Hello,

We build laser cutting machines, and about 30 of our customers a year want them loaded without an operator. We need a gantry sheet loader with a vacuum lifter, a drawer rack and a roller conveyor that aligns the sheet. It takes one sheet at a time from the rack and leaves it square on the conveyor for our machine.

The sheets are steel, up to 2,500 x 1,250 mm and 2 to 6 mm thick, often oiled. The payload is 150 kg. Customers keep five materials to hand, one to a drawer, in packs of up to 3,000 kg each. A sheet must be on the conveyor within a minute of the call, even when the material changes, and nobody should have to touch a drawer for it. The cell works two shifts in a shop with cutting dust.

The rollers' tops must lie 860 mm above the floor, to match our machine's intake. We can give you 8 x 5 m of floor and 5.5 m of clear height. There is three-phase 400 V and air at 6 bar. Power for the storage end drops from an overhead tray behind it.

The cell travels on the same lorry as the laser, which leaves 5 t for it, and no piece may be longer than 5 m. Our fitters put it together on site.

Stops must follow IEC 60204-1. After a stop or a mains failure the lifter must stay up and the sheet must stay on it.

This is a middle-priced option. It has to be solid and easy to repair with parts that a dealer stocks, but it can't cost like the laser.

Regards,
Head of automation

The designer's answer:

## What a full sheet and a full drawer ask

A 2,500 x 1,250 x 6 steel sheet weighs 147 kg, so the 150 kg payload covers the thickest format. A 3,000 kg pack of that size is 122 mm high. Three cases govern: a sheet stopped hard on the gripper, a full drawer right out, and five full drawers standing on the rack's feet.

At 30 cells a year I use sawn tube, laser-cut plate, turned parts and dealer stock. Only extrusions such as the ram and the vacuum bars deserve dies of their own.

## Fitting rack, open drawer and conveyor into 8 m

Conveyor, open drawer and rack lie in one line. If the sheets lay lengthwise along it, one sheet and two drawers 280 mm longer than a sheet would take 2,500 + 2 x 2,780 = 8,060 mm before any column. So the sheets lie across the line, and a drawer is 1,530 deep.

A beam on two columns would put the right-hand column in the path of the drawers. Instead the beam's right end rests on a crossbeam, whose posts stand 4,040 apart, outside the rack. That makes a T on three columns, bolted together, with no piece longer than 4,240.

The beam is a 200 x 250 x 8 tube in S235. The moving parts and load, about 420 kg, bend it 0.4 mm at mid-span. The ram hangs 0.29 m off the beam's axis, which gives 2,880 N x 0.29 m = 840 N m of twist. An I-section with 10 mm flanges and web would be some 400 times softer in twist, so the section is closed.

## A one-piece ram under a 5.5 m roof

The foam must reach from the lowest drawer to over the highest, so the lift strokes 1,500. A telescopic ram would stand lower but adds rails and play. A one-piece ram tops out at 4,927, so it fits. It is a 160 mm square 6063 extrusion of about 45 kg; an 8 mm steel tube of that size would weigh about 90.

Its rails and rack sit on its milled back. The carriage is two ground steel plates in an L round the beam's upper front corner, with one size 30 rail on top and one low on the front. They share the ram's overhang at 2,880 N x 0.23 / 0.24 m, about 2.8 kN on two blocks rated 38.7 kN each. The flats under the rails are milled after welding and stress relief.

## The same drive on both axes

A 40 mm ball screw 3.2 m long whirls near 1,000 rpm even with fixed ends, about 0.7 m/s at 40 mm lead. That would still make the minute. Rack and pinion wins because both axes then use the same 9.5 N m servo, the same pinion and the same tooth size.

Travel, at 5:1, gives 1,418 N and 2 m/s; 420 kg at 3 m/s² needs 1,260 N. The lift, at 15:1, gives 4,029 N against 2,880 N of ram, gripper and load, so it needs no counterweight. That weight puts 6.1 N m on the motor, and the brake holds 20.

## Holding an oiled sheet through a hard stop

At peak force the travel axis brakes at 3,581 N / 420 kg = 8.5 m/s², so the sheet pulls sideways with 1,280 N. Eight 100 mm suction cups at 50 kPa hold 3,140 N; less the sheet's weight, they would need a friction coefficient of 0.77.

Two foam-faced bars have 104 cells, 0.109 m² in all, which hold 5,470 N and need 0.32. Oiled steel gives only about 0.1, so with a sheet on, the controller holds the travel to 0.7 m/s and 1 m/s², well below 4,000 N x 0.1 / 150 kg = 2.7 m/s². The way to the conveyor then takes about 5 s, and a stop takes 0.7 s and 0.25 m. The travel brake grips too hard for an oiled sheet, so the safety relay drops it only after 1 s, when the drive has brought the sheet to rest; in a mains failure the drive does that on the energy of the moving load, about 100 J, with its 24 V backed up. The lift's brake has no such backup, so it drops at once and the ram stays up. Each cell has a 1.2 mm restrictor, so an uncovered one leaks little. The bars float 40 mm on springs and follow a sagging pack.

The suction valves are open without current, so the vacuum stays on after a stop.

## Three tonnes on a drawer that comes right out

Telescopic slides would need five heavy pairs. Here two hinged doors carry rails for all five levels, and pinned open they continue the rack's own rails. With up to 8.8 kN on a wheel, and the door's own weight, the castor under each door stands at about 13 kN; it is rated 15.7 kN. Only one drawer may be out, so each needs a switch that keeps the rest dead until it is home.

Four S355 joists span 3,270 between the wheels. The pack alone stresses them to about 105 MPa and bends them 14 mm, which tilts the wheels by 0.8 degrees. Deeper joists would add steel five times over, so the wheel treads are crowned instead.

A full drawer rolls at about 400 N. One travelling puller would need a lift axis of its own, so each drawer has a worm gearmotor: 20 N m on a 40 mm wheel radius gives 500 N. At 125 mm/s the 1,670 pull takes 13.4 s. Two switches keep the drawers dead unless both doors stand fully open.

The rails lie about 170 mm inside the feet. Five full packs therefore tip each rack side inward with about 12.5 kN m, and the top frame holds the sides apart with about 7 kN.

## Squaring the sheet

Ten rollers carry the sheet lengthwise to an end fence. Two air cylinders push it sideways against two fixed stops. The open stops leave 1,340 for a 1,250 sheet.

Sliding 150 kg over hard PVC sleeves takes about 740 N at a coefficient of 0.5, and the cylinders give 1,280 N. On rubber at 0.9 it would take 1,320 N, more than that.

Eight rollers are driven. Separate chains would need oil close to the sheets, so one flat belt runs over the rollers' right ends, 3.5 mm below the sheet.

## Cables and hoses

The gantry's lines rise inside the left column, run through the beam and enter an energy chain behind it. The ram's chain bends at only 48 mm radius, so two 8 mm hoses replace the 12 mm one there.

A rear column takes the drawers' 48 V supply from overhead, carries a spring cable reel for each drawer and stays the rack.

## Erection and service

The crossbeam goes on its posts, then the main beam is lowered over two guide studs. Rails, carriage, ram, drives and gripper follow. The ram is drawn up through the carriage from below, by two eye bolts in its top, and hangs on the hoist until the lift drive's brake holds it; then its cap is bolted on. Rack and conveyor are built as units. Slotted drive plates set the gear mesh, and a lubricator oils both racks.

## Check against the brief

- **Payload and format:** met for lift force and room. In a stop at 1 m/s² a full sheet pulls sideways with 150 N, and oiled it is held with 400 N; to be tested. If the travel drive itself fails, the brake stops an oiled sheet too hard: missed in that case.
- **One sheet at a time:** to be tested. There is no separator; the lift's torque weighs each pick, and a second sheet is shaken off.
- **Five packs of 3,000 kg:** the joists hold at 105 of 355 MPa, and the castors at 13 of 15.7 kN. The wheels' contact pressure comes to about 1,100 MPa, which would dent bare S355 rails, since they yield from about 1.6 x 355 = 570. So each rail carries a 5 mm strip of 400 HB wear plate, stitch-welded on, which yields from about 1.6 x 1,000 = 1,600, and the wheels' C45 treads are induction-hardened to 50 HRC; their wear is to be tested. The strip is as wide as the rail, 40 mm, since its inner edge guides the wheels' flanges with 2 mm of play; a 30 mm strip would stand 5 mm further back and let the drawer wander. The most loaded feet carry about 2.4 t each, and near 2.6 t as a full drawer starts to run out. M16 feet, rated 2.5 t, would miss that, so they are M24, rated 4 t. One drawer at a time is missed as yet: two full ones out would put about 25 kN on a castor rated 15.7. The places, leads and safe circuit of the drawers' home switches have to be worked out.
- **Full top drawer:** a sheet rises only 52 mm above the pack. A 2 mm sheet's ends droop about 13 mm, so it clears. Smaller sheets stack higher: 3,000 kg of 2,000 x 1,000 stands 191 mm high, 17 mm above the foam's highest reach. That is missed; the lift must reach higher, and the welded locators, which fit only the largest format, must become adjustable.
- **One minute:** 27 s for two drawer moves plus about 15 s for the pick; to be tested.
- **No hands on the drawers:** met for force, 500 N against about 400; the automatic change still waits for the home switches.
- **Roller height:** met, 860.
- **Sheet left square:** to be tested.
- **Floor and height:** met, 6.83 x 4.44 m without the control cabinet, and 4.93 m high at work. In erection, a ram let in from above would take about 5.8 m. From below, its top rises to 4.15 m, which leaves 1.35 m for the hoist.
- **Supplies:** the drives and pneumatics suit 400 V and 6 bar. The control cabinet that feeds them, and backs up the 24 V, is still to be designed.
- **Repair:** drives, guides, bearings and pneumatics are bought units; a dealer's stock is to be checked.
- **Delivery:** longest piece 4.24 m, met. The drawn pieces add up to about 4.2 t of the 5 t, without the control cabinet, the catches and the lifting beam; to be weighed.
- **Stop and mains failure:** travel and lift are to stop by category 1 of IEC 60204-1, braking under power and losing it after 1 s; the safety circuit for this has to be worked out with the control cabinet. The brakes hold the ram. The vacuum lasts only while there is air, since there is no reservoir. If a mains failure takes the air pressure too, the sheet drops: missed in that case, and for an oiled sheet when the travel drive fails. A 500-litre receiver falling from 6 to 4 bar gives 1 m³ of free air, and the ejectors' two 3 mm nozzles blow that off within a minute. So catches must close under the sheet's long edges before it travels; their room over a full top drawer and beside the column is to be checked. Stopping is to be tested.
- **Two shifts in dust:** wipers and seals are fitted; life is to be tested.
- **Cost:** not costed; the parts have to be priced before release.

One more gap remains. The beam crosses above an open drawer, so an overhead crane can't lower a pack straight in. A low lifting beam must carry it in under the gantry; its room over the top drawer has to be worked out.

The drawers' home switches, the higher lift, the adjustable locators, the catches, the lifting beam and the control cabinet aren't in the model that follows yet, and each holds up its release.

design.py (build123d, millimetres) builds the pieces and their assembly, and ends with product, the parts list, where each made piece names the folder of its shop programs. Its other words: bodies: what moves as one, the first standing still; joins: how the copies of a body hold; joints: a tree, each at 0 in the pose drawn; stops: copies that meet at the end of a range; couples: gears, screws, belts and cables; springs: their two ends; cables: drawn only; order: each copy with the way it comes from, and how far; show: about six seconds of the product at work; stands: false if it is held, hung or bolted down; mounted: what a wall, door or bench holds; carries: the load of its use; yearly: how many are made in a year; spec: the ratings, loads, sizes and flows of such a product; drives: what moves each axis; tools: tool points with their payload; tolerances: datums, sizes and fits that matter, by piece. Part 1 of 6:

FILE: design.py
"""Two-axis gantry sheet loader with vacuum lifter, drawer rack and alignment conveyor."""
import math
from collections import defaultdict

from build123d import *


RIGHT, BACK, UP = Vector(1, 0, 0), Vector(0, 1, 0), Vector(0, 0, 1)
LEFT, FRONT, DOWN = -RIGHT, -BACK, -UP
ORIGIN, BOTH = Vector(0, 0, 0), (-1, 1)


def grid(xs, ys, zs):
    """Every point with one of these x, y and z; a single number stands for itself."""
    xs, ys, zs = (v if hasattr(v, "__iter__") else [v] for v in (xs, ys, zs))
    return [Vector(x, y, z) for x in xs for y in ys for z in zs]


def shifted(points, by):
    return [Vector(p) + by for p in points]


def pair(half, middle=0):
    return middle - half, middle + half


def row(length, pitch):
    """Hole positions along a bar, with half a pitch left at each end."""
    return [pitch * (k + 0.5) for k in range(round(length / pitch))]


def mirrored(half):
    """A symmetrical outline from one half of it."""
    return half + [(-x, *rest) for x, *rest in half[::-1]]


# ---- Standard parts
PITCH = {4: 0.7, 5: 0.8, 6: 1, 8: 1.25, 10: 1.5, 12: 1.75, 16: 2, 18: 1, 20: 1.5, 24: 3, 9.73: 0.907, 13.16: 1.337}
TAP_DRILL = {4: 3.3, 5: 4.2, 6: 5, 8: 6.8, 10: 8.5, 12: 10.2, 16: 14, 18: 17, 20: 18.5, 9.73: 8.8, 13.16: 11.8}
G1_8, G1_4 = 9.73, 13.16  # ISO 228 pipe threads
CLEAR = {4: 4.5, 5: 5.5, 6: 6.6, 8: 9, 10: 11, 12: 13.5, 16: 18}  # ISO 273
SINK = {5: (10, 6), 6: (11, 7), 8: (15, 9), 10: (18, 11), 12: (20, 13)}  # DIN 974 counterbores: diameter, depth
CAP_HEAD = {4: (7, 3), 5: (8.5, 4), 6: (10, 5), 8: (13, 6), 10: (16, 8), 12: (18, 10)}  # ISO 4762: diameter, key
BUTTON_HEAD = {4: (7.6, 2.2, 2.5), 5: (9.5, 2.75, 3), 6: (10.5, 3.3, 4), 8: (14, 4.4, 5)}  # ISO 7380: diameter, height, key
CSK_HEAD = 2.24  # ISO 10642, in diameters
HEXAGON = {6: (10, 4, 5.2), 8: (13, 5.3, 6.8), 10: (16, 6.4, 8.4), 12: (18, 7.5, 10.8), 16: (24, 10, 14.8), 24: (36, 15, 21.5)}  # flats, ISO 4017 head, ISO 4032 nut
WASHER = {8: (8.4, 16, 1.6), 10: (10.5, 20, 2), 12: (13, 24, 2.5), 16: (17, 30, 3)}  # ISO 7089
SLOT_LIP, SLOT_DEEP = 4.5, 12.2  # 8 mm T-slot
HALF_SLOT = [(4.1, 0), (4.1, SLOT_LIP), (10, SLOT_LIP), (10, 7), (4.8, SLOT_DEEP)]
PROFILE_W, PROFILE_H, PROFILE_R = 40, 80, 3
PROFILE_CORES = pair(PROFILE_W / 2)
PROFILE_CAP = 4
RETAINER_D, RETAINER_T = 40, 6
PRESS = 0.06  # interference of a press fit
EDGE_BREAK = 0.3  # on cut edges that a hand meets
GLAND_THREAD, GLAND_FLATS, GLAND_L = (20, 6), 24, 24  # M20 x 1.5, EN 62444
SWITCH_D, SWITCH_L = 18, 80  # inductive switch M18 x 1
EARTH_THREAD, EARTH_H = 8, 16
EYE_SIZE, EYE_SCREWS, EYE_PLUG = (50, 25, 50), pair(18), 40
HUB_SIZE, HUB_SCREWS, HUB_PORTS = (55, 150, 22), pair(68), grid(pair(13), (-40, 0, 40), 36)  # sensor hub
VALVES, VALVE_SCREWS, VALVE_EAR = (60, 80, 85), pair(55), 6  # manifold with two valves
VALVE_PORT_Z, VALVE_PORT_L = (30, 62), 12

# ---- Gantry
COLUMN, WALL = 200, 8
COLUMN_TUBE = (COLUMN, COLUMN, WALL)
BEAM_L, BEAM_H, BEAM_TOP = 4120, 250, 3050
BEAM_TUBE = (COLUMN, BEAM_H, WALL)
CROSS_X, CROSS_Y, CROSS_L = 4000, -2280, 4240
FOOT, FOOT_T, ANCHOR_D = 400, 20, 22
ANCHORS = grid(pair(165), pair(90), 0) + grid(pair(90), pair(165), 0)
GUSSET_T, FLANGE_T, SADDLE_T, END_CAP_T = 12, 15, 20, 6
FOOT_GUSSET = [(0, 0), (135, 0), (135, 105), (25, 300), (0, 300)]
KNEE_GUSSET = [(0, 0), (0, -165), (12, -165), (105, -12), (105, 0)]
SADDLE_GUSSET = [(16, 0), (0, -16), (0, -180), (12, -180), (145, -12), (145, 0)]
GUSSET_Y = pair(76)
FLANGE_W, FLANGE_BOLT = 300, 126
FLANGE_X, FLANGE_BOLTS = (-100, 210), grid((-65, 60, 185), pair(FLANGE_BOLT), 0)
POST_FLANGE_X, POST_BOLTS = (-100, 130), grid((-72, 100), pair(FLANGE_BOLT), 0)
SADDLE_X, SADDLE_BOLTS = (-250, 120), grid((-222, -135), pair(FLANGE_BOLT), 0)
SADDLE_STUDS, SADDLE_SCREWS = (grid(x, pair(FLANGE_BOLT), 0) for x in (-35, 55))
BEAM_AT = Vector(0, COLUMN / 2, BEAM_TOP - BEAM_H / 2)
BEAM_UNDER = BEAM_TOP - BEAM_H
CROSS_TOP = BEAM_UNDER - FLANGE_T - SADDLE_T
CROSS_AT = Vector(CROSS_X, CROSS_Y, CROSS_TOP - COLUMN / 2)
COLUMN_L = BEAM_UNDER - 2 * FLANGE_T - FOOT_T
POST_L = CROSS_TOP - COLUMN - 2 * FLANGE_T - FOOT_T
EYE_PAD_D, EYE_PAD_T, EYE_PADS = 45, 20, [Vector(385, 45, BEAM_TOP), Vector(4000, 155, BEAM_TOP)]
BEAM_WINDOW, BEAM_COVER_SCREWS = (140, 190), grid(pair(80), pair(105), 0)  # a hand hole at each end of the cable way
GUIDE_STUD, GUIDE_STUD_PROUD = (16, 80), 50

# ---- Profile rails, ISO 12090: rail width, height, waist, hole pitch, screw, counterbore depth; block top, gap, width, length, steel length, hole pitch, thread depth
RAILS = {30: (28, 26, 20.5, 80, 8, 12), 25: (23, 22, 16.6, 60, 6, 9)}
BLOCKS = {30: (45, 6, 60, 97.4, 70, 40, 10), 25: (40, 5.5, 48, 84, 58, 35, 8)}
LANE_DEEP, LANE_SPARE = 2, 4  # the blocks sit in milled lanes, against one shoulder

# ---- Rack and pinion, 10 mm circular pitch
TOOTH_PITCH, TEETH, PRESSURE_ANGLE, BACKLASH = 10, 20, 20, 0.1
MODULE = TOOTH_PITCH / math.pi
PITCH_R = MODULE * TEETH / 2
RACK_W, RACK_PITCH_LINE, RACK_HOLE, RACK_HOLE_PITCH, RACK_SINK = 29, 26, 11, 160, 11
RACK_DOWEL = (8, 40)

# ---- Travel axis
TRAVEL, OVERRUN = (-100, 2900), 15
STRIP_W, STRIP_T, RACK_STRIP_W, RACK_STRIP_T = 40, 11.5, 20, 19.5  # as milled on the welded, stress-relieved beam
STRIP_STOCK, RACK_STRIP_STOCK = 16, 25  # thickness of the flats as they are welded on
TRAVEL_RAIL_X, TRAVEL_RAIL_L = 420, 3440
RAM_X = 740
STAND_OFF = STRIP_T + BLOCKS[30][0] - LANE_DEEP
CARRIAGE_AT = Vector(RAM_X, -STAND_OFF, BEAM_TOP + STAND_OFF)  # the carriage's inside corner, on the ram's centre plane
TOP_RAIL_Y, FRONT_RAIL_Z, BUFFER_Z = 95, -260, -125  # from that corner
TRAVEL_PINION = Vector(125, 232, 0)
TRAVEL_RACK_L = 3200
TRAVEL_RACK_AT = Vector(RAM_X + TRAVEL_PINION.X - 200, TRAVEL_PINION.Y - STAND_OFF - PITCH_R - RACK_PITCH_LINE + RACK_HOLE, BEAM_TOP)
RAIL_SEATS = [(Vector(TRAVEL_RAIL_X, TOP_RAIL_Y - STAND_OFF, BEAM_TOP), UP), (Vector(TRAVEL_RAIL_X, 0, CARRIAGE_AT.Z + FRONT_RAIL_Z), FRONT)]
STRIKER_X = (-55, 80)
BUFFER_D, BUFFER_L, BUFFER_STUD, BUFFER_AXIS = 40, 45, 14, 23
BUFFER_BLOCK, BUFFER_SCREWS = (50, 60, 45), grid(pair(12, -25), pair(18), 0)
TRAVEL_BUFFERS = [(Vector(RAM_X + x + end + s * (OVERRUN + BUFFER_L), 0, CARRIAGE_AT.Z + BUFFER_Z), FRONT, LEFT * s) for s, x, end in zip(BOTH, STRIKER_X, TRAVEL)]
TRAVEL_SWITCHES, FLAG_W, FLAG_H, SWITCH_GAP = grid(-108, (145, 225), 0), 20, 10, 4  # limit switch and slow-down switch
BRAKING_WAY, SHEET_LIMIT = 300, 150  # a carried sheet stays right of this travel, 65 clear of the column
LIMIT_LANE, SLOW_LANE = shifted(TRAVEL_SWITCHES, CARRIAGE_AT + DOWN * STAND_OFF)
SWITCH_FLAGS = [LIMIT_LANE + RIGHT * (SHEET_LIMIT - BRAKING_WAY), LIMIT_LANE + RIGHT * (TRAVEL[1] + SWITCH_D / 2), SLOW_LANE + RIGHT * (TRAVEL[1] - BRAKING_WAY)]

# ---- Cable way up the column and along the beam
CABLE_HOLE, BEAM_OUTLET_X, SENSOR_INLET_X, SENSOR_HOLE = 50, 3800, 3960, 20
BOX_Z, BOX_SIZE, BOX_WALL, LID_T = 600, (140, 260, 110), 3, 8
BOX_INLET, BOX_EARTH = 60, -60
BOX_SCREWS, LID_SCREWS = grid(pair(45), pair(105), 0), grid(pair(62), pair(122), 0)
SOCKETS = grid((-42, 0, 42), 35, 0) + grid((-42, 0, 42), 85, 0) + grid(0, -15, 0)
SOCKET_THREAD = 10
SOCKET_PIECES = ["Air inlet", "Panel socket", "Encoder socket", "Signal socket", "Panel socket", "Encoder socket", "Stop socket"]
STOP_Z, STOP_SIZE, STOP_SCREWS = 1300, (72, 60), grid(0, pair(46), 0)
CHAIN_Y, CHAIN_BEND_X, CHAIN_FIXED_X = 325, -331, 3635  # the first two from the carriage's corner
TRAVEL_CHAIN, TRAVEL_LINKS = (120, 35, 100, 65), 24  # width, height, bend radius, link pitch
CHAIN_TAB, CHAIN_TAB_T, CHAIN_SIDE, CHAIN_BAR, LINK_GAP, CHAIN_BAND = 32, 4, 4, 2, 7, 24
TRAY_X, TRAY_L, TRAY_T, TRAY_COUNT = 300, 1125, 2, 3
TRAY = ([(0, 100), (0, 0), (140, 0), (140, 55)], TRAY_T, 2, TRAY_L)
TRAY_SCREWS = grid(0, 82, row(TRAY_L, TRAY_L / 3))
PLATE_T = 19  # 20 plate, ground on both faces
TRAY_Z = CARRIAGE_AT.Z + PLATE_T - 2 * TRAVEL_CHAIN[2] - TRAY_T
TRAYS = [Plane.YZ.offset(TRAY_X + k * TRAY_L).location * Pos(COLUMN, TRAY_Z) for k in range(TRAY_COUNT)]

# ---- Carriage, from its inside corner
PLATE_X, PLATE_Z, DECK_L = (-145, 205), (-310, 245), 418
TRAVEL_BLOCK_X, LIFT_RAIL_X, LIFT_BLOCK_Z = (-90, 120), 68, (-180, 200)
LIFT_PINION = Vector(-17, 0, 100)
PINION_HOLE, PLATE_CABLE_HOLE, PLATE_CABLE_AT = 80, 36, Vector(130, 0, 52)
DECK_SCREWS, DECK_DOWELS = grid(range(-110, 171, 70), 0, PLATE_T / 2), grid((-75, 135), 0, PLATE_T / 2)
DECK_HOLD_DOWN = grid((-40, 100), (30, 390), 0)
LUBRICATOR_AT, LUBRICATOR, LUBRICATOR_SCREWS = Vector(155, 372, PLATE_T), (56, 45, 130), pair(36)
DISTRIBUTOR_AT, DISTRIBUTOR, DISTRIBUTOR_SCREWS, HOSE_LANE = Vector(PLATE_CABLE_AT.X, TOP_RAIL_Y, PLATE_T), (36, 30, 24), pair(26), 8
OIL_HOLES = Vector(40, TRAVEL_PINION.Y - PITCH_R, 0), Vector(LIFT_PINION.X + PITCH_R, 0, 228)
RIB_X, RIB_T, RIB, RIB_SCREWS = (-130, 190), 15, [(0, 0), (110, 0), (110, 30), (30, 110), (0, 110)], (35, 85)
STRIKER_SIZE, STRIKER_SCREWS = (45, 40), (-20, 45)
TRAVEL_SWITCH_Z = FLAG_H + SWITCH_GAP - STAND_OFF
RAM_BACK_Y = LANE_DEEP - PLATE_T - BLOCKS[25][0]
LIFT_SWITCH_Y = RAM_BACK_Y + SWITCH_GAP
LIFT_SWITCH, HUB_AT = Vector(-20, 0, 195), Vector(130, 0, 160)
LIFT_BUFFERS = [(Vector(130, -PLATE_T, z), FRONT, way) for z, way in ((-215, DOWN), (235, UP))]

# ---- Drives: braked servo with a 130 flange, planetary reducer size 115
DRIVE_PLATE, DRIVE_SCREWS, DRIVE_SLOT = (200, 130, 12), grid(pair(80), pair(45), 0), 4
PILOT_D, REDUCER_SIDE, SERVO_SIDE = 110, 115, 130
REDUCER_SCREWS, SERVO_SCREWS = (grid(pair(circle / math.sqrt(8)), pair(circle / math.sqrt(8)), 0) for circle in (130, 145))
OUTPUT_D, OUTPUT_L, SERVO_SHAFT_D, SERVO_SHAFT_L, SERVO_FLANGE_T = 32, 60, 22, 45, 12
REDUCER_L, SERVO_L, RATIO = {"Travel": 110, "Lift": 150}, 240, {"Travel": 5, "Lift": 15}
SERVO_TORQUE, SERVO_PEAK, SERVO_RPM, EFFICIENCY = 9.5, 24, 3000, {"Travel": 0.95, "Lift": 0.9}
ENCODER_L, PLUG_REACH, POWER_PLUG, ENCODER_PLUG = 35, 100, 65, 18  # the plugs stand so far from the servo's rear end
PINION_Z, PINION_W, PINION_HUB, PINION_PLAY = -55, 30, (50, 26), 0.02  # H7/g6: each pinion slides on over its key, and the end screw draws it against the shoulder
KEY, KEY_SEAT, KEY_Z = (10, 8, 45), 11, -23  # DIN 6885 A
CLAMP_SCREW = Vector(16, 4, -20)

# ---- Covers
COVER_T, COVER_FRONT, COVER_Z, COVER_RETURN = 1.5, -355, (-325, 250), 40
COVER_X = (PLATE_X[0] - COVER_T, PLATE_X[1] + COVER_T)
COVER_R = 5
FRONT_COVER = ([(COVER_X[0], 0), (COVER_X[0], COVER_FRONT), (COVER_X[1], COVER_FRONT), (COVER_X[1], COVER_FRONT + COVER_RETURN)], COVER_T, COVER_R, COVER_Z[1] - COVER_Z[0])
COVER_SCREW_Z, HOOD_SCREW_Y = (-280, -30, 220), (60, 185, 403)
HOOD_TOP, HOOD_R = 388, 20
HOOD = ([(DECK_L + COVER_T, 0), (DECK_L + COVER_T, HOOD_TOP), (0, HOOD_TOP), (0, PLATE_Z[1] + 1)], COVER_T, HOOD_R, PLATE_X[1] - PLATE_X[0])
VENT, VENTS = (38, 8), grid(range(85, 361, 55), (345, 275), 0) + grid(range(112, 333, 55), 310, 0)
LIGHT_AT, LIGHT_SIZE, LIGHT_SCREWS = Vector(63, COVER_FRONT, -50), (470, 28), pair(247)
LIGHT_DEPTH = 12

# ---- Ram
LIFT = (-750, 750)
RAM, RAM_WALL, RAM_BACK_WALL, RAM_PORT = 160, 6, 12, 58
RAM_L, LIFT_RAIL_L, LIFT_RACK_L = 2460, 2400, 1600
RAM_AT = Vector(0, RAM_BACK_Y - RAM / 2, LIFT_BUFFERS[1][0].Z + BUFFER_L + OVERRUN - LIFT[0] - RAM_L)
LIFT_RAIL_Z = RAM_L - LIFT_RAIL_L - 2
LIFT_RACK_AT = Vector(LIFT_PINION.X + PITCH_R + RACK_PITCH_LINE - RACK_HOLE, RAM / 2, LIFT_PINION.Z - RAM_AT.Z + LIFT_RACK_L / 2)
RAM_RIB_X, RAM_RIB_H = (LIFT_RACK_AT.X + RACK_HOLE, LIFT_RAIL_X - RAILS[25][0] / 2), 3  # the datum for the rack and the master rail
LIMIT_HOLE = 40  # the lift's switch sees the ram's back, and drops out over a hole 5 past each end of the stroke
LIMIT_HOLES = grid(LIFT_SWITCH.X, RAM / 2, [LIFT_SWITCH.Z - RAM_AT.Z - end - s * (LIMIT_HOLE / 2 + 5) for s, end in zip(BOTH, LIFT)])
RAM_PORTS = grid(pair(RAM_PORT), pair(RAM_PORT), 0)
RAM_CAP, RAM_CAP_T = [(-80, -80, 5), (80, -80, 5), (155, 60, 5), (155, 115, 5), (-80, 115, 5)], 15
LIFT_STRIKER, LIFT_STRIKER_SCREWS = ((80, 150), (55, 115), (-60, 0)), grid(80, 71, (-45, -15))
LIFT_STRIKER_Z = LIFT_BUFFERS[0][0].Z - BUFFER_L - OVERRUN - LIFT[1] - RAM_AT.Z
LIFT_CHAIN, LIFT_LINKS, LIFT_CHAIN_Z, LIFT_BEND_Z = (60, 25, 48, 35), 22, -100, 1122
CONDUIT_D, CLIP_AXIS, CLIP_SEAT, CLIPS = 32, 25, 4, grid(-15, -RAM / 2, (300, 750, 1215))
CHAIN_ARM_Y = RAM_AT.Y - RAM / 2 - LIFT_CHAIN[1] - 2 * LIFT_CHAIN[2]
CHAIN_ARM_T, CHAIN_ARM_Z, CHAIN_ARM_SCREWS = 4, -110, grid(-130, -PLATE_T, (15, 45))
CHAIN_ARM = ([(-143, -PLATE_T - CHAIN_ARM_T), (-103, -PLATE_T - CHAIN_ARM_T), (-103, CHAIN_ARM_Y - CHAIN_ARM_T), (35, CHAIN_ARM_Y - CHAIN_ARM_T)], CHAIN_ARM_T, 5, 60)

# ---- Ram foot and gripper, from the top of the gripper's frame on the ram's centre line
COLLAR, COLLAR_H, COLLAR_PILOT, COLLAR_PLAY, COLLAR_WINDOW = 168, 50, 4, 0.3, 90
NECK_TUBE, NECK_L, NECK_CAP_T = (RAM, RAM, 5), 100, 15
SOLE, SOLE_T, SOLE_WINDOW = 420, 10, 144
NECK_GUSSET, NECK_GUSSET_T = [(0, 0), (150, 0), (150, 10), (85, 35, 60), (35, 98, 10), (0, 98)], 8
GRIPPER_AT = CARRIAGE_AT + RAM_AT + DOWN * (COLLAR_H + NECK_CAP_T + NECK_L + SOLE_T)
ARM_X, ARM_L, BAR_Y = 190, 1550, 695
TIE_Y = (*pair(BAR_Y), *pair(185), 415)
CORE_SCREWS, CORE_SINK = grid(PROFILE_W / 2, PROFILE_CORES, [-y for y in TIE_Y]), 13  # the ties' screws bear on the arm's core, under the slot
CABLE_TIE, CABLE_TIE_HEAD, CABLE_TIE_Y = (4.8, 1.3), (5.6, 8, 8), (230, 455)
SOLE_SCREW_Y = (-150, -50, 50, 150)
HANGER_X, FLOAT = 268, 40
HANGER_PLATE_X, HANGER_PLATE_W, HANGER_PLATE_T = (-100, 28), 80, 15
HANGER_SCREWS = grid(ARM_X - HANGER_X, pair(25), 0)
ROD_D, ROD_PLAY, ROD_L, ROD_THREAD, ROD_RELIEF, ROD_LAND = 18, 0.1, 185, 16, (9.4, 3.15), 2  # the land centres the washer
BUSH_D, BUSH_DROP, BUSH_FLANGE = 28, 25, (35, 5)
ROD_TOP = HANGER_PLATE_T + BUSH_FLANGE[1]
ROD_EYE_D, ROD_EYE_BORE, ROD_EYE_L, ROD_EYE_PIN, PIN_HOLE = 28, 18.25, 75, 60, 10.2  # the rod runs on through its eye to the pin
DOME_H, DOME_THREAD = 22.5, 14
SLEEVE_D, SLEEVE_WALL = 22, 1.5
SPRING_D, SPRING_WIRE, SPRING_COILS, SPRING_FREE = 27, 2, 16, 200
SPRING_L = ROD_L - ROD_TOP - BUSH_DROP
SHOE, SHOE_SCREWS, SHOE_PIN = (140, 90, 10), grid(pair(58), pair(32), 0), 28
CHEEK, CHEEK_GAP = (40, 12, 42), ROD_EYE_D + 0.4
BAR_TOP = ROD_TOP - ROD_L - ROD_EYE_PIN - SHOE_PIN
BAR_L, BAR_W, BAR_H, BAR_WALL, BAR_SIDE, BAR_FLOOR, BAR_ROOF = 1100, 120, 57, 3.5, 6, 4, 15
BAR_CAP_T, GASKET_T, FOAM_T = 20, 1, 20
BAR_BODY_L = BAR_L - 2 * (BAR_CAP_T + GASKET_T)
BAR_PORTS = grid(pair(52), (-10, -48), 0)
CELL_SIZE, CELLS, RESTRICTOR_D = (28, 42, 12), grid(range(-500, 501, 40), pair(28), 0), 1.2
EJECTOR, EJECTOR_Z, EJECTOR_SCREWS, EXHAUST_X, EXHAUST_D, NOZZLE_D = (78, 28, 180), -32, pair(32), -17, 12, 8
FILLER_L, FILLER_DUCT = BAR_BODY_L - EJECTOR[2], (18, 12)
VACUUM_SWITCH_AT, VACUUM_SWITCH_L = Vector(-190, BAR_W / 2, -BAR_H / 2), 45
BLOW_OFF_AT, BLOW_OFF_D = Vector(22, -49.5), 5  # opens under the ejector, and breaks the vacuum
FITTING_H, BLOW_FITTING_H = 24, 21
CONTACT_T, CONTACT_Z, CONTACT_X, CONTACT_GAP = 4, 42, -40, WASHER[12][1] / 2 + 2  # the switch sees the rod's nut at half the float
CONTACT_BRACKET = ([(CONTACT_X, 70), (CONTACT_X, 0), (HANGER_PLATE_X[0], 0)][::-1], CONTACT_T, 5, HANGER_PLATE_W)
JUNCTION_AT, JUNCTION, JUNCTION_SCREWS, GLAND_H = Vector(45, -175, SOLE_T), (70, 56, 40), pair(44), 15
CONDUIT_Y, CONDUIT_TOP = -RAM / 2 - CLIP_AXIS, CARRIAGE_AT.Z + LIFT_CHAIN_Z - 90 - GRIPPER_AT.Z
VALVES_AT = Vector(-ARM_X, -680, -PROFILE_H)

# ---- Conveyor; x is measured from its centre line
CONVEYOR_X, CONVEYOR_W, CONVEYOR_Y = 1050, 1536, (-1690, 1430)
SIDE_W, SIDE_H, SIDE_SLOTS, SIDE_Z = 60, 210, (-70, 0, 70), 630
SIDE_X, SIDE_L, SPAN = (CONVEYOR_W - SIDE_W) / 2, CONVEYOR_Y[1] - CONVEYOR_Y[0], CONVEYOR_W - 2 * SIDE_W
SIDE_TOP, SIDE_UNDER = SIDE_Z + SIDE_H / 2, SIDE_Z - SIDE_H / 2
END_MEMBER_Y = (CONVEYOR_Y[0] + SIDE_W / 2, CONVEYOR_Y[1] - SIDE_W / 2)
BEARER_Y, PUSHER_Y, KEY_HOLE = (-1400, -580, 170, 1170), (-870, 490), 7
BEARER_TOP = SIDE_Z + SIDE_SLOTS[0] + PROFILE_W / 2
APRON_T, APRON_RETURN, APRON_SCREW = 2, 95, 76
APRON = ([(s * (CONVEYOR_W / 2 + APRON_T), y) for s, y in ((-1, APRON_RETURN), (-1, -2 * APRON_T), (1, -2 * APRON_T), (1, APRON_RETURN))], APRON_T, 2, SIDE_H)
LEG_Y, LEG_W, LEG_DEPTH, LEG_T, LEG_PLATE_T = (-995, 810), 125, 60, 4, 8
LEG_LIFT = LEG_PLATE_T + 8
LEG = ([(y, x) for x, y in mirrored([(LEG_W / 2, LEG_DEPTH), (LEG_W / 2, 0)])], LEG_T, 5, SIDE_UNDER - LEG_PLATE_T - LEG_LIFT)
INNER_LEG = ([(y, x) for x, y in mirrored([(LEG_W / 2 - LEG_T - 1, LEG_DEPTH - 2), (LEG_W / 2 - LEG_T - 1, LEG_T)])], LEG_T, 5, 190)
LEG_SCREW_Z, LEG_ADJUST = (77, 120), 14
LEG_FOOT, LEG_HEAD, LEG_HEAD_SCREWS = ((-15, 75), 180), 200, pair(84)
LEG_TIE, LEG_TIE_Z = (100, 120, 3), 290
FREE_Y, DRIVEN_Y = (-1515, -1280), range(-1040, 1341, 340)
ROLLER_Y, ROLLER_Z = (*FREE_Y, *DRIVEN_Y), 830
ROLLER_D, ROLLER_TUBE_D, ROLLER_WALL, ROLLER_X, GLUE_PLAY = 60, 50, 2, (-714, 620), 0.3
BEARING_6004, BEARING_RIM, BEARING_FIT, JOURNAL_FIT = (20, 42, 12), 27, 0.02, 0.01  # a ring that turns is tight, one that stands slides
ROLLER_FLOAT = 0.5  # behind each roller bearing
JOURNAL_RELIEF = (19.4, 1.5)  # where the grinding wheel runs out
BRACKET_T, BRACKET_FOOT, BRACKET_SCREWS, BRACKET_R, BRACKET_RELIEF = 30, (120, 10), pair(47), 28, (34, 3)
JOURNAL_X = SIDE_X - BRACKET_T / 2
BELT_X, BELT_W, BELT_T = 655, 20, 1.5  # stretched 1 %, it pulls 250 N; a full load asks 130 N
# One flat belt runs over every driven roller, under an idler between each two, and back beneath them to the gearmotor
IDLER_D, IDLER_W, IDLER_FLANGE, IDLER_HUB = 50, 26, (58, 2), (20, 10.2, 32)  # the hub's diameter, bore and length
IDLER_RAIL, IDLER_RAIL_T, IDLER_RAIL_Y, IDLER_SEAT = (50, 75), 6, (-970, 1220), BELT_X - IDLER_HUB[2] / 2  # angle to EN 10056
IDLER_RAIL_SCREWS = grid(IDLER_SEAT - 35, [y + d for y in BEARER_Y[1:] for d in PROFILE_CORES], BEARER_TOP)
SNUB_Z, RETURN_Z, TAKE_UP, TENSION_PLATE = 640, 615, 70, (140, 60)  # both return idlers stand in slots that tension the belt
SNUB_IDLERS = grid(IDLER_SEAT, [(a + b) / 2 for a, b in zip(DRIVEN_Y, DRIVEN_Y[1:])], SNUB_Z)
RETURN_IDLERS = grid(IDLER_SEAT, [y + s * TENSION_PLATE[0] / 2 for y, s in zip(IDLER_RAIL_Y, BOTH)], RETURN_Z)
MOTOR_PLATE_T, MOTOR_PLATE_HALF, MOTOR_PLATE_ROOT, MOTOR_EARTH = 10, 115, 100, Vector(0, -135, -90)
MOTOR_AT = Vector(IDLER_SEAT - MOTOR_PLATE_T, -770, 374)  # the middle of the gearmotor's output flange
MOTOR_FLANGE, MOTOR_PILOT, MOTOR_SCREWS = (180, 12), (80, 4), grid(0, pair(53), pair(53))
MOTOR_AXIS, MOTOR_CASE = Vector(-112, 0, 63), (103, 144, 174)  # worm gearbox, size 063
MOTOR_D, MOTOR_L, MOTOR_BOX_Y, MOTOR_BOX_REACH = 160, 350, -190, 120
SHAFT_D, SHAFT_PLAY, MOTOR_SHAFT_L = 25, 0.02, 55
PULLEY_D, PULLEY_HUB = 56, (50, 14)
PULLEY_L, PULLEY_END = IDLER_W + PULLEY_HUB[1], BELT_X + IDLER_W / 2 + PULLEY_HUB[1] - MOTOR_AT.X
PULLEY_KEY, PULLEY_KEY_SEAT, PULLEY_KEYWAY = (8, 7, 32), 8.5, 15.8  # DIN 6885 A
WRAP_IDLERS = grid(IDLER_SEAT, pair((PULLEY_D + IDLER_D) / 2 + BELT_T, MOTOR_AT.Y), RETURN_Z - IDLER_D - BELT_T)  # they lay the belt half round the pulley
GUARD_HALF, GUARD_DEPTH, GUARD_T, GUARD_Z = 90, 52, 1.5, (335, 575)  # round the pulley and its two idlers
GUARD_BAND = (mirrored([(-MOTOR_PLATE_HALF, 0), (-GUARD_HALF, 0), (-GUARD_HALF, GUARD_DEPTH)]), GUARD_T, 2, GUARD_Z[1] - GUARD_Z[0])
GUARD_SCREWS = grid(pair(104), 0, pair(80, GUARD_BAND[3] / 2))
AISLE_STOP_AT = Vector(CONVEYOR_W / 2, -100, SIDE_Z + SIDE_SLOTS[2])  # a second stop button, in the aisle before the drawers
FENCE_L, FENCE_TOP, FENCE_POST_X, FENCE_POST_L = 1010, 905, 265, 300
CORNER, CORNER_T = 40, 6
STOP_X, BUMPER_D, BUMPER_H, BUMPER_Z, STOP_POST_D = 700, 60, 50, 842, 35
BUMPER_BORE, BUMPER_SINK, BUMPER_PLAY = 20, 7, 0.5  # each side stop turns on its post
BUMPER_CONE = (7, 12)  # leads a sheet's edge down
SPIGOT_L = BUMPER_H - BUMPER_SINK + BUMPER_PLAY
STOP_ARM_T, STOP_ARM_W, POST_THREAD = 10, 80, 18
CYLINDER, CYLINDER_EAR, CYLINDER_SCREWS, PUSH = (960, 54, 54), 30, grid(pair(465), pair(PROFILE_W / 2), 0), 600
SLIDER, SLIDER_X, SLIDER_SCREWS = (150, 80, 80), 505, grid(pair(35), pair(18), 0)
CYLINDER_Z = SIDE_Z + SIDE_SLOTS[2] + PROFILE_W / 2
SENSOR_STAND_SCREWS, SENSOR_RISE = (-48, -24), 155
# Each sensor: its stand's foot, the way the stand faces, the way the sensor looks.
HEIGHT_SENSOR = Vector(SIDE_X, -790, SIDE_TOP), BACK, LEFT  # sees a sheet that has ridden up on a stop
SHEET_SENSOR = Vector(-300, BEARER_Y[0] + PROFILE_W / 2, BEARER_TOP), RIGHT, UP  # sees the sheet from below

# ---- Storage rack; y is measured from its centre line
RACK_Y, RACK_HALF, RACK_X, RACK_Z = -95, 1755, (4485, 6225), (80, 2010)
UPRIGHT, UPRIGHT_TUBE, TRACK_TUBE, DOOR_TUBE, DOOR_CHANNEL_T = 100, (100, 100, 4), (40, 80, 5), (100, 50, 4), 6
UPRIGHT_Y, TRACK_Y = RACK_HALF - UPRIGHT / 2, RACK_HALF - UPRIGHT - TRACK_TUBE[0] / 2
GAUGE = TRACK_Y - TRACK_TUBE[0] / 2  # to the tracks' inner faces
LEVELS, OPEN_LEVEL, PULL = range(400, 1681, 320), 3, 1670
RUNNER_W, RUNNER_T = TRACK_TUBE[0], 5  # hard strips on the tracks, which the wheels can't dent; their inner edges guide the flanges
TRACK_Z = [z - RUNNER_T - TRACK_TUBE[1] / 2 for z in LEVELS]
HINGE_X, DOOR_X, DOOR_UNDER, DOOR_TRACK_X = 4475, (3000, 4465), 110, 2985
LUG, LUG_T, LUG_Z = [(-22, -22, 21), (30, -22, 20), (90, 25), (90, 40), (14, 40), (-22, 18, 20)], 20, (100, 1950)
HINGE_PIN_D, HINGE_PLAY, HINGE_COLLAR, HINGE_THREAD = 20, 0.3, (30, 3), 17
RACK_CAP_T, DOOR_STOP_AT, TRACK_GAP = 12, Vector(25, 34), 2  # bolts in the caps set each open door's tracks in line with the rack's
DOOR_SWITCH_AT, DOOR_SWITCH_GAP = Vector(-10, 30), 6  # a switch in each head beam sees its door only when that is right open
DOOR_SWITCH_Y, DOOR_SWITCH_Z = UPRIGHT_Y + DOOR_SWITCH_AT.X, RACK_Z[1] - UPRIGHT / 2 - DOOR_SWITCH_AT.Y
LATCH_OUT, LATCH_Z, LATCH_T, LATCH_GAP, LATCH_PLAY = 22, 1000, 12, 5, 0.1  # a pin through two lugs locks each door open
LATCH_LUG = [(-16, -16, 14), (12, -16), (18, -LATCH_OUT), (90, -LATCH_OUT), (90, -8), (8, 16, 14), (-16, 16, 14)]
LATCH_PIN, LATCH_SHOULDER, LATCH_HANDLE = (10, 40), (14, 2.5), (40, 15, 15)
CASTOR_X, CASTOR_D, CASTOR_W = 3230, 75, 40
CASTOR_SLEEVE, CASTOR_HOLE = (26.9, 5), 27  # keeps the castor's nut from crushing the sill
FOOT_BLOCK, RACK_FOOT_X, RACK_FOOT_Z = (126, 84, 20), (4600, 6160), 135  # the block spreads a foot's load over the sill's height
RACK_FOOT, RACK_FOOT_T, RACK_FEET = (210, 55), 20, grid(pair(80), 30, 0)
LEVELLER_H, LEVELLER_D, LEVELLER_PAD_T, LEVELLER_THREAD, LEVELLER_STUD = 18, 60, 4, 24, 180
TRACK_STOP = (20, 32, 50)
BRACE_TUBE, BACK_TIE_TUBE, BRACE_PLATE, BRACE_PLATE_T = (80, 40, 3), (60, 40, 3), (100, 120), 10
BRACE_PLATE_L, TUBE_CAP_T = 180, 3
BRACE_SCREWS, SEAT_T = grid(pair(34), pair(42), 0), 12
BRACE_L = 2 * (RACK_HALF - UPRIGHT - SEAT_T - BRACE_PLATE_T)
BRACE_X = (RACK_X[0] + UPRIGHT / 2, RACK_X[1] - UPRIGHT / 2)
BASE_Z, BASE_DROP, BASE_RIB_Y = 250, 20, (-1450, -550, 550, 1450)
PANEL_L, PANEL_T, PANEL_PLAY, PANEL_Z = 1200, 3, 2, 226  # the grey plate in the far bay keeps the base frame square
PANEL_BAY = BASE_RIB_Y[3] - BASE_RIB_Y[2] - BRACE_TUBE[1]
PANEL_AT = Vector(BRACE_X[0] + BRACE_TUBE[1] / 2 + PANEL_PLAY + PANEL_L / 2, sum(BASE_RIB_Y[2:]) / 2, PANEL_Z)
PANEL_LUG, PANEL_LUG_T, PANEL_LUG_HOLE = (50, 40), 8, 30
PANEL_SCREWS = grid((-450, 0, 450), pair(PANEL_BAY / 2 - PANEL_LUG_HOLE), 0)
BACK_TIE_L, BACK_TIE_Z = 3400, (RACK_Z[0] + UPRIGHT - BACK_TIE_TUBE[0] / 2, *TRACK_Z, RACK_Z[1] - BACK_TIE_TUBE[0] / 2)
BACK_UPRIGHT_TUBE, BACK_UPRIGHT_Y = (50, UPRIGHT, 3), [y for half in range(200, 1601, 700) for y in pair(half)]
TOP_X, TOP_PAD_T, TOP_PAD_X, TOP_PAD_SCREWS = (4490, 6090), 10, (4600, 5980), grid(pair(30), 18, 0)
TOP_RIB_Y = BASE_RIB_Y[1:3]

# ---- Drawer, from the middle between its two end sections' lower front edges
DRAWER_D, DRAWER_H, DRAWER_SIDE_T, DRAWER_HALF = 1530, 80, 12, GAUGE - 32
JOIST_TUBE, NOSE_TUBE, SLAT_TUBE = (DRAWER_H, 60, 4), (40, DRAWER_H, 3), (40, DRAWER_H, 2.5)  # the slats spread the load over all four joists
MIDDLE_TUBE = (DRAWER_H, 140, 4)  # the two joists under the pack
NOSE_L, NOSE_REACH = 500, 150  # the end sections stand so far before the front joist
SLAT_L = (DRAWER_D - NOSE_REACH - 2 * (JOIST_TUBE[1] + MIDDLE_TUBE[1])) / 3
SLAT_X = [NOSE_REACH + JOIST_TUBE[1] + SLAT_L / 2 + k * (SLAT_L + MIDDLE_TUBE[1]) for k in range(3)]
JOIST_X = [NOSE_REACH + JOIST_TUBE[1] / 2, *pair((SLAT_L + MIDDLE_TUBE[1]) / 2, SLAT_X[1]), DRAWER_D - JOIST_TUBE[1] / 2]
JOIST_L = 2 * (DRAWER_HALF - DRAWER_SIDE_T)
NOSE_RETURN_Y = JOIST_L / 2 - NOSE_L + NOSE_TUBE[0] / 2
SLAT_Y = (-NOSE_RETURN_Y, *pair(400), NOSE_RETURN_Y)  # the outer rows run on from the end sections
TAB_W, TAB_H, TAB_T, SIDE_TAB_X, END_TAB_Y = 70, 40, 8, (80, 1380), (1500, 1380)
# Each wheel runs on a stub axle that is welded through the side and an end slat; a light hexagon axle, free in the hollow rear stubs, only drives
AXLE_X, AXLE_Z, AXLE_FLATS, AXLE_PLAY, AXLE_FLOAT, AXLE_THREAD = (250, 1385), DRAWER_H / 2, 16, 0.2, 0.5, 18
AXLE_HOLE, STUB_COLLAR, STUB_BORE, END_SLAT_Y = 45, 50, 22, 1530
WHEEL_D, WHEEL_TREAD, WHEEL_FLANGE, WHEEL_PLAY = 80, 34, (96, 8), 2
WHEEL_LAND, CROWN_R = 2, 800  # the tread falls away toward the flange, so that it stays on the track's flat as a full drawer bends
WHEEL_WEB, WHEEL_RECESS, WHEEL_RELIEF = 8, RETAINER_D + 2, (50, 1)
BEARING_3007, WHEEL_BEARING_RIM, WHEEL_BALLS = (35, 62, 20), 46, (54, 14)
WHEEL_Y, WHEEL_W = GAUGE - WHEEL_PLAY + WHEEL_TREAD, WHEEL_TREAD + WHEEL_FLANGE[1]
WHEEL_SEAT = RETAINER_T + WHEEL_WEB + WHEEL_RELIEF[1]  # from the wheel's outer face to its bearing
STUB_Y = WHEEL_Y - WHEEL_SEAT - 0.5
AXLE_HALF = WHEEL_Y - RETAINER_T + AXLE_FLOAT  # sawn to suit its welded drawer
WORM_CASE, WORM_CENTRES, WORM_PILOT, WORM_SCREWS = (76, 56, 95), 30, (45, 4), grid(pair(27), pair(27), 0)  # hollow-shaft worm gearmotor, size 030
WORM_HUB, WORM_WHEEL = (25, 63), (48, 20)  # diameter and length of the hollow shaft and of its wheel
DRAWER_MOTOR_D, DRAWER_MOTOR_X, DRAWER_MOTOR_PLUG = 76, (55, 195, 220), Vector(170, -WORM_CENTRES, -50)  # the motor's face, its end, the encoder's end
DRAWER_TORQUE, DRAWER_PEAK, DRAWER_RPM = 20, 36, 30  # a full drawer rolls at about 400 N, which is 16 N m
TORQUE_PLATE_T, TORQUE_PLATE_ROOT, PILOT_PLAY, MOTOR_GLAND_Y = 6, 56, 0.4, -110
SHEET = (1250, 2500, 2)  # the largest format that the conveyor takes
PACK_X, PACK_Y, PACK_PLAY = 830, -100, 5  # locators keep the pack on the ram's line
LOCATOR = [(0, 0), (40, 0), (40, TAB_H, 4), (8, TAB_H), (0, TAB_H - 15)]

# ---- Rear column, from the middle of its foot: it takes the drawers' supply from overhead, carries their cable reels and stays the rack
REAR_COLUMN_AT, REAR_TUBE = Vector(6525, 1350, 0), (150, 250, WALL)
REAR_COLUMN_L = 3080
REAR_FACE, REAR_SIDE = -REAR_TUBE[0] / 2, -REAR_TUBE[1] / 2
REEL_D, REEL_W, REEL_NOSE_D, REEL_REACH = 200, 80, 28, 110
REEL_OUTLET_Z, REEL_INLET_Z, REEL_PILOT, REEL_SCREWS = -60, 70, (30, 5), grid(pair(28), pair(28), 0)
REEL_ARM_L, REEL_ARM_W, REEL_ARM_T = 180, 90, 10
REEL_ROWS = Vector(REAR_FACE - REEL_ARM_L, 85), Vector(REAR_FACE - REEL_ARM_L / 2, REAR_SIDE - REEL_ARM_T)  # the reels stand before and beside the column in turn
REELS = [REEL_ROWS[k % 2] + UP * (z + AXLE_Z - REEL_OUTLET_Z) for k, z in enumerate(LEVELS)]
REEL_GLAND_Y = [REAR_COLUMN_AT.Y + p.Y - REEL_W / 2 - RACK_Y for p in REEL_ROWS]
RISER_X = 30  # the leads rise inside the column
REEL_LEAD_HOLES = [(Vector(RISER_X, REAR_SIDE, p.Z + REEL_INLET_Z), FRONT) if k % 2 else (Vector(REAR_FACE, p.Y - REEL_W / 2, p.Z + REEL_INLET_Z), LEFT) for k, p in enumerate(REELS)]
DOOR_LEAD_HOLE = Vector(REAR_FACE, 70, DOOR_SWITCH_Z)
CONTROLLER_AT, CONTROLLER, CONTROLLER_SCREWS = Vector(-REAR_FACE, 0, 1380), (160, 200, 70), grid(pair(60), pair(112), 0)
STAY_LUG, STAY_LUG_Z = (120, 70), 1980
BACK_FACE = RACK_X[1] + BRACE_PLATE_T + BACK_TIE_TUBE[1]
STAY_BOLT = (REAR_COLUMN_AT.X + REAR_FACE - BACK_FACE) / 2

# ---- Drawer sensors: both look down on a row of slats, so they see an empty drawer too
DRAWER_SENSOR_AT = Vector(CROSS_X + COLUMN / 2, RACK_Y + SLAT_Y[2], CROSS_TOP - 160)
GAP_REACH = HINGE_X - PULL + DRAWER_D + 10 - DRAWER_SENSOR_AT.X  # the second beam passes 10 behind a drawer that is right out
GAP_SENSOR_SEAT, GAP_SENSOR = Plane(DRAWER_SENSOR_AT + (0, NOSE_RETURN_Y - SLAT_Y[2] - EYE_SIZE[1] / 2, 80), BACK, RIGHT).location, (ORIGIN, RIGHT, FRONT)
SENSOR_STAND, SENSOR_ARM = (([(-60, 0), (0, 0), (0, rise + 30)], 5, 6, 50) for rise in (SENSOR_RISE, GAP_REACH))

# ---- Cables and hoses
POWER_D, ENCODER_D, SIGNAL_D, GRIPPER_LINE_D, LEAD_D, MOTOR_LINE_D, AIR_D, HOSE_D, THIN_HOSE_D, OIL_D = 13, 8, 8, 6, 5, 11, 12, 10, 8, 4
DRAWER_LINE_D, DOOR_LEAD_D, EARTH_WIRE = 8, 6, "#9ab82a plastic"
BEND, BUNDLE_PITCH, LANE_PITCH = 3.2, 14, 15  # the bend radius is in diameters


# ---- Features, used inside BuildPart
def facing(point, way, x_dir=None):
    """The place at a point whose z axis looks that way."""
    return Plane(origin=point, x_dir=x_dir, z_dir=way).location


def carried(place, points):
    return [(place * Location(p)).position for p in points]


def block(xs, ys, zs, mode=Mode.ADD):
    with Locations((min(xs), min(ys), min(zs))):
        Box(*(max(v) - min(v) for v in (xs, ys, zs)), align=Align.MIN, mode=mode)


def boss(points, way, d, length, mode=Mode.ADD):
    with Locations(*[facing(p, way) for p in points]):
        Cylinder(d / 2, length, align=(Align.CENTER, Align.CENTER, Align.MIN), mode=mode)


def drill(points, way, d, depth):
    boss(points, way, d, depth, Mode.SUBTRACT)


def tap_blind(points, way, d, depth):
    drill(points, way, d, depth)
    drill(points, way, TAP_DRILL[d], depth + math.ceil(3 * PITCH[d]))


def counterbore(points, way, d, depth, sink=None):
    drill(points, way, CLEAR[d], depth)
    drill(points, way, SINK[d][0], sink or SINK[d][1])


def countersink(points, way, d, depth):
    with Locations(*[facing(p, -way) for p in points]):
        CounterSinkHole(CLEAR[d] / 2, CSK_HEAD * d / 2, depth, 90)


def outline(corners):
    """A polygon; a corner (x, y, r) is rounded."""
    with BuildSketch() as sketch:
        with BuildLine():
            Polyline(*[c[:2] for c in corners], close=True)
        make_face()
        for radius in {c[2] for c in corners if len(c) > 2}:
            spots = [Vector(c[:2]) for c in corners if c[2:] == (radius,)]
            fillet([v for v in sketch.vertices() if any((Vector(v) - s).length < 0.001 for s in spots)], radius)
    return sketch.sketch


def rectangle(xs, ys, r=None):
    return [(x, y, r) if r else (x, y) for x, y in ((xs[0], ys[0]), (xs[1], ys[0]), (xs[1], ys[1]), (xs[0], ys[1]))]


def prism(corners, length, plane=Plane.XY, voids=(), mode=Mode.ADD):
    with BuildSketch(plane) as section:
        add(outline(corners))
        for void in voids:
            add(outline(void), mode=Mode.SUBTRACT)
    extrude(section.sketch, length, dir=plane.z_dir, mode=mode)


def tube(size, length, plane):
    """EN 10219 hollow section; size is (width, height, wall)."""
    w, h, wall = size
    prism(rectangle(pair(w / 2), pair(h / 2), 2 * wall), length, plane, [rectangle(pair(w / 2 - wall), pair(h / 2 - wall), wall)])


def ring(d, bore, length, z=0):
    boss([(0, 0, z)], UP, d, length)
    drill([(0, 0, z)], UP, bore, length)


def turned(corners, mode=Mode.ADD):
    """Revolves a half section of (radius, z) about z."""
    revolve(Plane.XZ * outline(corners), Axis.Z, mode=mode)


def hexagon(flats, z, height, mode=Mode.ADD):
    with BuildSketch(Plane.XY.offset(z)) as sketch:
        RegularPolygon(flats / 2, 6, major_radius=False)
    extrude(sketch.sketch, height, mode=mode)

def folded(fold):
    """Sheet bent square along a path in XY and extruded along z; the metal lies left of the path."""
    path, t, r, width = fold
    points = [Vector(p) for p in path]
    ways = [(b - a).normalized() for a, b in zip(points, points[1:])]
    near, far = [], []
    for point, before, after in zip(points, ways[:1] + ways, ways + ways[-1:]):
        turn = before.cross(after).Z
        other = point + UP.cross(before + after) * t / (1 + before.dot(after))
        radii = [()] * 2 if not turn else [(r + t,), (r,)][::round(turn)]
        near.append((point.X, point.Y, *radii[0]))
        far.append((other.X, other.Y, *radii[1]))
    prism(near + far[::-1], width)


def break_edges(sheet, thickness, size):
    """Chamfers the edges between a sheet's two skins and its cut faces."""
    skin, cut = set(), set()
    for face in sheet.faces():
        (cut if 2 * face.area < thickness * face.outer_wire().length else skin).update(face.edges())
    if size:
        chamfer([edge for edge in sheet.edges() if edge in skin and edge in cut and not edge.is_closed], size)


def grooved(w, h, r, on_ends, on_sides, half_groove=HALF_SLOT):
    """The outline of a w x h extrusion with grooves at these places in its four faces."""
    groove = [(-u, v) for u, v in half_groove] + half_groove[::-1]
    half = [(-w / 2, -h / 2, r), *[(s + u, v - h / 2) for s in on_ends for u, v in groove],
            (w / 2, -h / 2, r), *[(w / 2 - v, s + u) for s in on_sides for u, v in groove]]
    return half + [(-x, -y, *rest) for x, y, *rest in half]


def extrusion(section, length, plane=Plane.XY):
    """An aluminium profile; section is (outline, voids, screw ports, the ports' thread)."""
    corners, voids, ports, thread = section
    prism(corners, length, plane, voids)
    drill([plane.from_local_coords(p) for p in ports], plane.z_dir, TAP_DRILL[thread], length)


def tap_ports(section, length, depth, plane=Plane.XY):
    *_, ports, thread = section
    drill([plane.from_local_coords((*p, z)) for p in ports for z in (0, length - depth)], plane.z_dir, thread, depth)


def tapped_profile(section, length):
    with BuildPart() as bar:
        extrusion(section, length, Plane.XY.offset(-length / 2))
        tap_ports(section, length, 24, Plane.XY.offset(-length / 2))
    return bar.part


def round_piece(outside, bore=0):
    """A turned piece from its outside, which runs down from z = 0; the bore has a lead-in at both ends."""
    end, r = outside[-1][1], bore / 2
    turned(outside + ([(r + 0.5, end), (r, end + 0.5), (r, -0.5), (r + 0.5, 0)] if bore else [(0, end), (0, 0)]))


def valve_block():
    width, length, height = VALVES
    with BuildPart() as valves:
        prism(rectangle(pair(width / 2), pair(length / 2), 3), height)
        prism(rectangle(pair(PROFILE_W / 2), pair(length / 2 + 28), 3), VALVE_EAR)
        block(pair(1), pair(length / 2), (height / 2, height), Mode.SUBTRACT)  # between the two valves
        boss(grid(pair(width / 4), -length / 2 - VALVE_PORT_L, VALVE_PORT_Z), BACK, 17, length + 2 * VALVE_PORT_L)
        drill(grid(0, VALVE_SCREWS, 0), UP, CLEAR[8], VALVE_EAR)
    return valves.part


def gusset(corners, thickness):
    with BuildPart() as plate:
        prism(corners, thickness, Plane.XY.offset(-thickness / 2))
    return plate.part


def cut_tube(size, length, plane=Plane.YZ, edge_break=0):
    with BuildPart() as piece:
        tube(size, length, plane.offset(-length / 2))
        if edge_break:
            chamfer(piece.faces().filter_by(plane).edges(), edge_break)
    return piece.part


PROFILE = (grooved(PROFILE_W, PROFILE_H, PROFILE_R, [0], PROFILE_CORES),
           [mirrored([(5, -12, 1), (12.5, -6.5, 1), (17, -6.5, 1), (17, 6.5, 1), (12.5, 6.5, 1), (5, 12, 1)])],
           [(0, y) for y in PROFILE_CORES], 8)


# ---- Standard parts
def make_cap_screw(d, length):
    head, key = CAP_HEAD[d]
    with BuildPart() as screw:
        boss([ORIGIN], DOWN, d, length)
        boss([ORIGIN], UP, head, d)
        hexagon(key, d / 2, d, Mode.SUBTRACT)
    return screw.part


def make_button_screw(d, length):
    head, height, key = BUTTON_HEAD[d]
    with BuildPart() as screw:
        turned([(0, -length), (d / 2, -length), (d / 2, 0), (head / 2, 0), (head / 2, height / 4), (head / 4, height), (0, height)])
        hexagon(key, height / 3, height, Mode.SUBTRACT)
    return screw.part


def make_countersunk_screw(d, length):
    with BuildPart() as screw:
        turned([(0, -length), (d / 2, -length), (d / 2, (1 - CSK_HEAD) * d / 2), (CSK_HEAD * d / 2, 0), (0, 0)])
        hexagon(BUTTON_HEAD[d][2], -d / 2, d, Mode.SUBTRACT)
    return screw.part


def make_set_screw(d, length):
    with BuildPart() as screw:
        boss([ORIGIN], DOWN, d, length)
        chamfer(screw.edges().sort_by(Axis.Z)[0], d / 10)
        hexagon(d / 2, -d / 2, d, Mode.SUBTRACT)
    return screw.part


def make_bolt(d, length):
    with BuildPart() as bolt:
        boss([ORIGIN], DOWN, d, length)
        hexagon(HEXAGON[d][0], 0, HEXAGON[d][1])
    return bolt.part


def make_stud(d, length):
    with BuildPart() as stud:
        boss([ORIGIN], DOWN, d, length)
        chamfer(stud.edges().sort_by(Axis.Z)[0], 0.6)
    return stud.part


def make_nut(d):
    flats, _, height = HEXAGON[d]
    with BuildPart() as nut:
        hexagon(flats, 0, height)
        drill([ORIGIN], UP, d, height)
    return nut.part


def make_lock_nut(d):
    flats, _, height = HEXAGON[d]
    with BuildPart() as nut:
        hexagon(flats, 0, height)
        ring(flats - 1, d, height + 0.3 * d)
    return nut.part


def make_washer(d):
    bore, outside, thickness = WASHER[d]
    with BuildPart() as washer:
        ring(outside, bore, thickness)
    return washer.part


def make_dowel(d, length):
    with BuildPart() as pin:
        boss([ORIGIN], UP, d, length)
        chamfer(pin.edges().filter_by(GeomType.CIRCLE), d / 10)
    return pin.part


def make_slot_nut():
    with BuildPart() as nut:
        prism(mirrored([(4.35, -6.4), (6.75, -4), (6.75, 0), (3.9, 0), (3.9, 1.2)]), 22, Plane.YZ.offset(-8))
        Hole(4)
    return nut.part


def make_retaining_disc():
    with BuildPart() as disc:
        boss([ORIGIN], UP, RETAINER_D, RETAINER_T)
        countersink([ORIGIN], UP, 8, RETAINER_T)
    return disc.part


def round_key(size):
    """DIN 6885 A, lying along x on z = 0."""
    width, height, length = size
    with BuildPart() as key:
        with BuildSketch():
            SlotOverall(length, width)
        extrude(amount=height)
    return key.part


def make_profile_cap():
    with BuildPart() as cap:
        prism(rectangle(pair(PROFILE_W / 2), pair(PROFILE_H / 2), PROFILE_R), PROFILE_CAP)
        prism(PROFILE[1][0], 10, Plane.XY.offset(-10), [rectangle(pair(14), pair(4), 1)])  # plugs the profile's hollow
    return cap.part


def make_proximity_switch():
    with BuildPart() as switch:
        boss([ORIGIN], UP, SWITCH_D, SWITCH_L - 10)
        boss([ORIGIN], UP, 12, SWITCH_L)  # keyed M12 plug
    return switch.part


def make_switch_nut():
    with BuildPart() as nut:
        hexagon(24, 0, 4)
        Hole(SWITCH_D / 2)
    return nut.part


def make_earth_stud():
    with BuildPart() as stud:
        boss([DOWN * EARTH_THREAD], UP, 6, EARTH_THREAD + EARTH_H)
        hexagon(HEXAGON[6][0], 0, EARTH_H - 4)
    return stud.part


def make_cable_gland():
    with BuildPart() as gland:
        boss([ORIGIN], DOWN, *GLAND_THREAD)
        turned([(0, 0), (GLAND_FLATS / 2 - 1, 0), (GLAND_FLATS / 2 - 1, GLAND_L, 5), (0, GLAND_L)])
        hexagon(GLAND_FLATS, 0, 4)
        hexagon(GLAND_FLATS, 8, 9)  # cap nut
        drill([ORIGIN], UP, DRAWER_LINE_D, GLAND_L)
        drill([UP * 8], DOWN, 13, GLAND_L)
    return gland.part


def make_blanking_plug():
    with BuildPart() as plug:
        boss([ORIGIN], DOWN, *GLAND_THREAD)
        hexagon(GLAND_FLATS, 0, 4)
    return plug.part


def make_photo_sensor():
    w, t, h = EYE_SIZE
    with BuildPart() as sensor:
        prism(rectangle(pair(w / 2), pair(h / 2), 3), t)
        boss([(0, h / 2, t / 2)], BACK, 18, 1)  # lens
        boss([(0, 0, t / 2)], FRONT, 12, EYE_PLUG)  # keyed M12 plug
        drill(grid(EYE_SCREWS, 0, 0), UP, CLEAR[5], t)
    return sensor.part


def make_sensor_hub():
    w, length, h = HUB_SIZE
    with BuildPart() as hub:
        prism(rectangle(pair(w / 2), pair(length / 2), 8), h)
        boss(HUB_PORTS, DOWN, 14, 15)  # keyed M12 plugs
        drill(grid(0, HUB_SCREWS, 0), UP, CLEAR[5], h)
    return hub.part


# ---- Gantry
def make_foot_plate(edge_break=EDGE_BREAK):
    with BuildPart() as plate:
        prism(rectangle(pair(FOOT / 2), pair(FOOT / 2), 5), FOOT_T)
        drill(ANCHORS, UP, ANCHOR_D, FOOT_T)  # for M20 anchors
        drill([ORIGIN], UP, CABLE_HOLE, FOOT_T)  # drain and vent
        break_edges(plate, FOOT_T, edge_break)
    return plate.part


def make_foot_gusset():
    return gusset(FOOT_GUSSET, GUSSET_T)


def make_knee_gusset():
    return gusset(KNEE_GUSSET, GUSSET_T)


def make_saddle_gusset():
    return gusset(SADDLE_GUSSET, GUSSET_T)


def on_column(points, z):
    """Points of the single column's back face, about a height over the floor."""
    return [Vector(-p.X, COLUMN / 2, z - FOOT_T + p.Y) for p in points]


def make_column():
    with BuildPart() as column:
        tube(COLUMN_TUBE, COLUMN_L, Plane.XY)
        drill(on_column([ORIGIN], BOX_Z + BOX_INLET), FRONT, CABLE_HOLE, WALL)
        drill(on_column([ORIGIN], STOP_Z), FRONT, SENSOR_HOLE, WALL)
        drill(on_column([*BOX_SCREWS, BACK * BOX_EARTH], BOX_Z), FRONT, 6, WALL)
        drill(on_column(STOP_SCREWS, STOP_Z), FRONT, 8, WALL)
    return column.part


def make_post():
    with BuildPart() as post:
        tube(COLUMN_TUBE, POST_L, Plane.XY)
    return post.part


def make_rear_column():
    with BuildPart() as column:
        tube(REAR_TUBE, REAR_COLUMN_L, Plane.XY)
        for point, way in [*REEL_LEAD_HOLES, (DOOR_LEAD_HOLE, LEFT)]:
            drill([point + DOWN * FOOT_T], -way, SENSOR_HOLE, WALL)
        drill([CONTROLLER_AT + DOWN * FOOT_T], LEFT, CABLE_HOLE, WALL)
        drill(carried(facing(CONTROLLER_AT + DOWN * FOOT_T, RIGHT, BACK), CONTROLLER_SCREWS), LEFT, 6, WALL)
    return column.part


def make_rear_column_cap():
    with BuildPart() as cap:
        prism(rectangle(pair(-REAR_FACE), pair(-REAR_SIDE), 2 * WALL), LID_T)
        drill([RIGHT * RISER_X], UP, 20, LID_T)  # M20 x 1.5, EN 60423
    return cap.part


def make_reel_arm():
    half = REEL_ARM_W / 2
    with BuildPart() as arm:
        prism([(-half, -half, 12), (REEL_ARM_L, -half), (REEL_ARM_L, half), (-half, half, 12)], REEL_ARM_T, Plane.XY.offset(-REEL_ARM_T))
        drill([ORIGIN], DOWN, REEL_PILOT[0], REEL_ARM_T)
        drill(REEL_SCREWS, DOWN, CLEAR[8], REEL_ARM_T)
    return arm.part
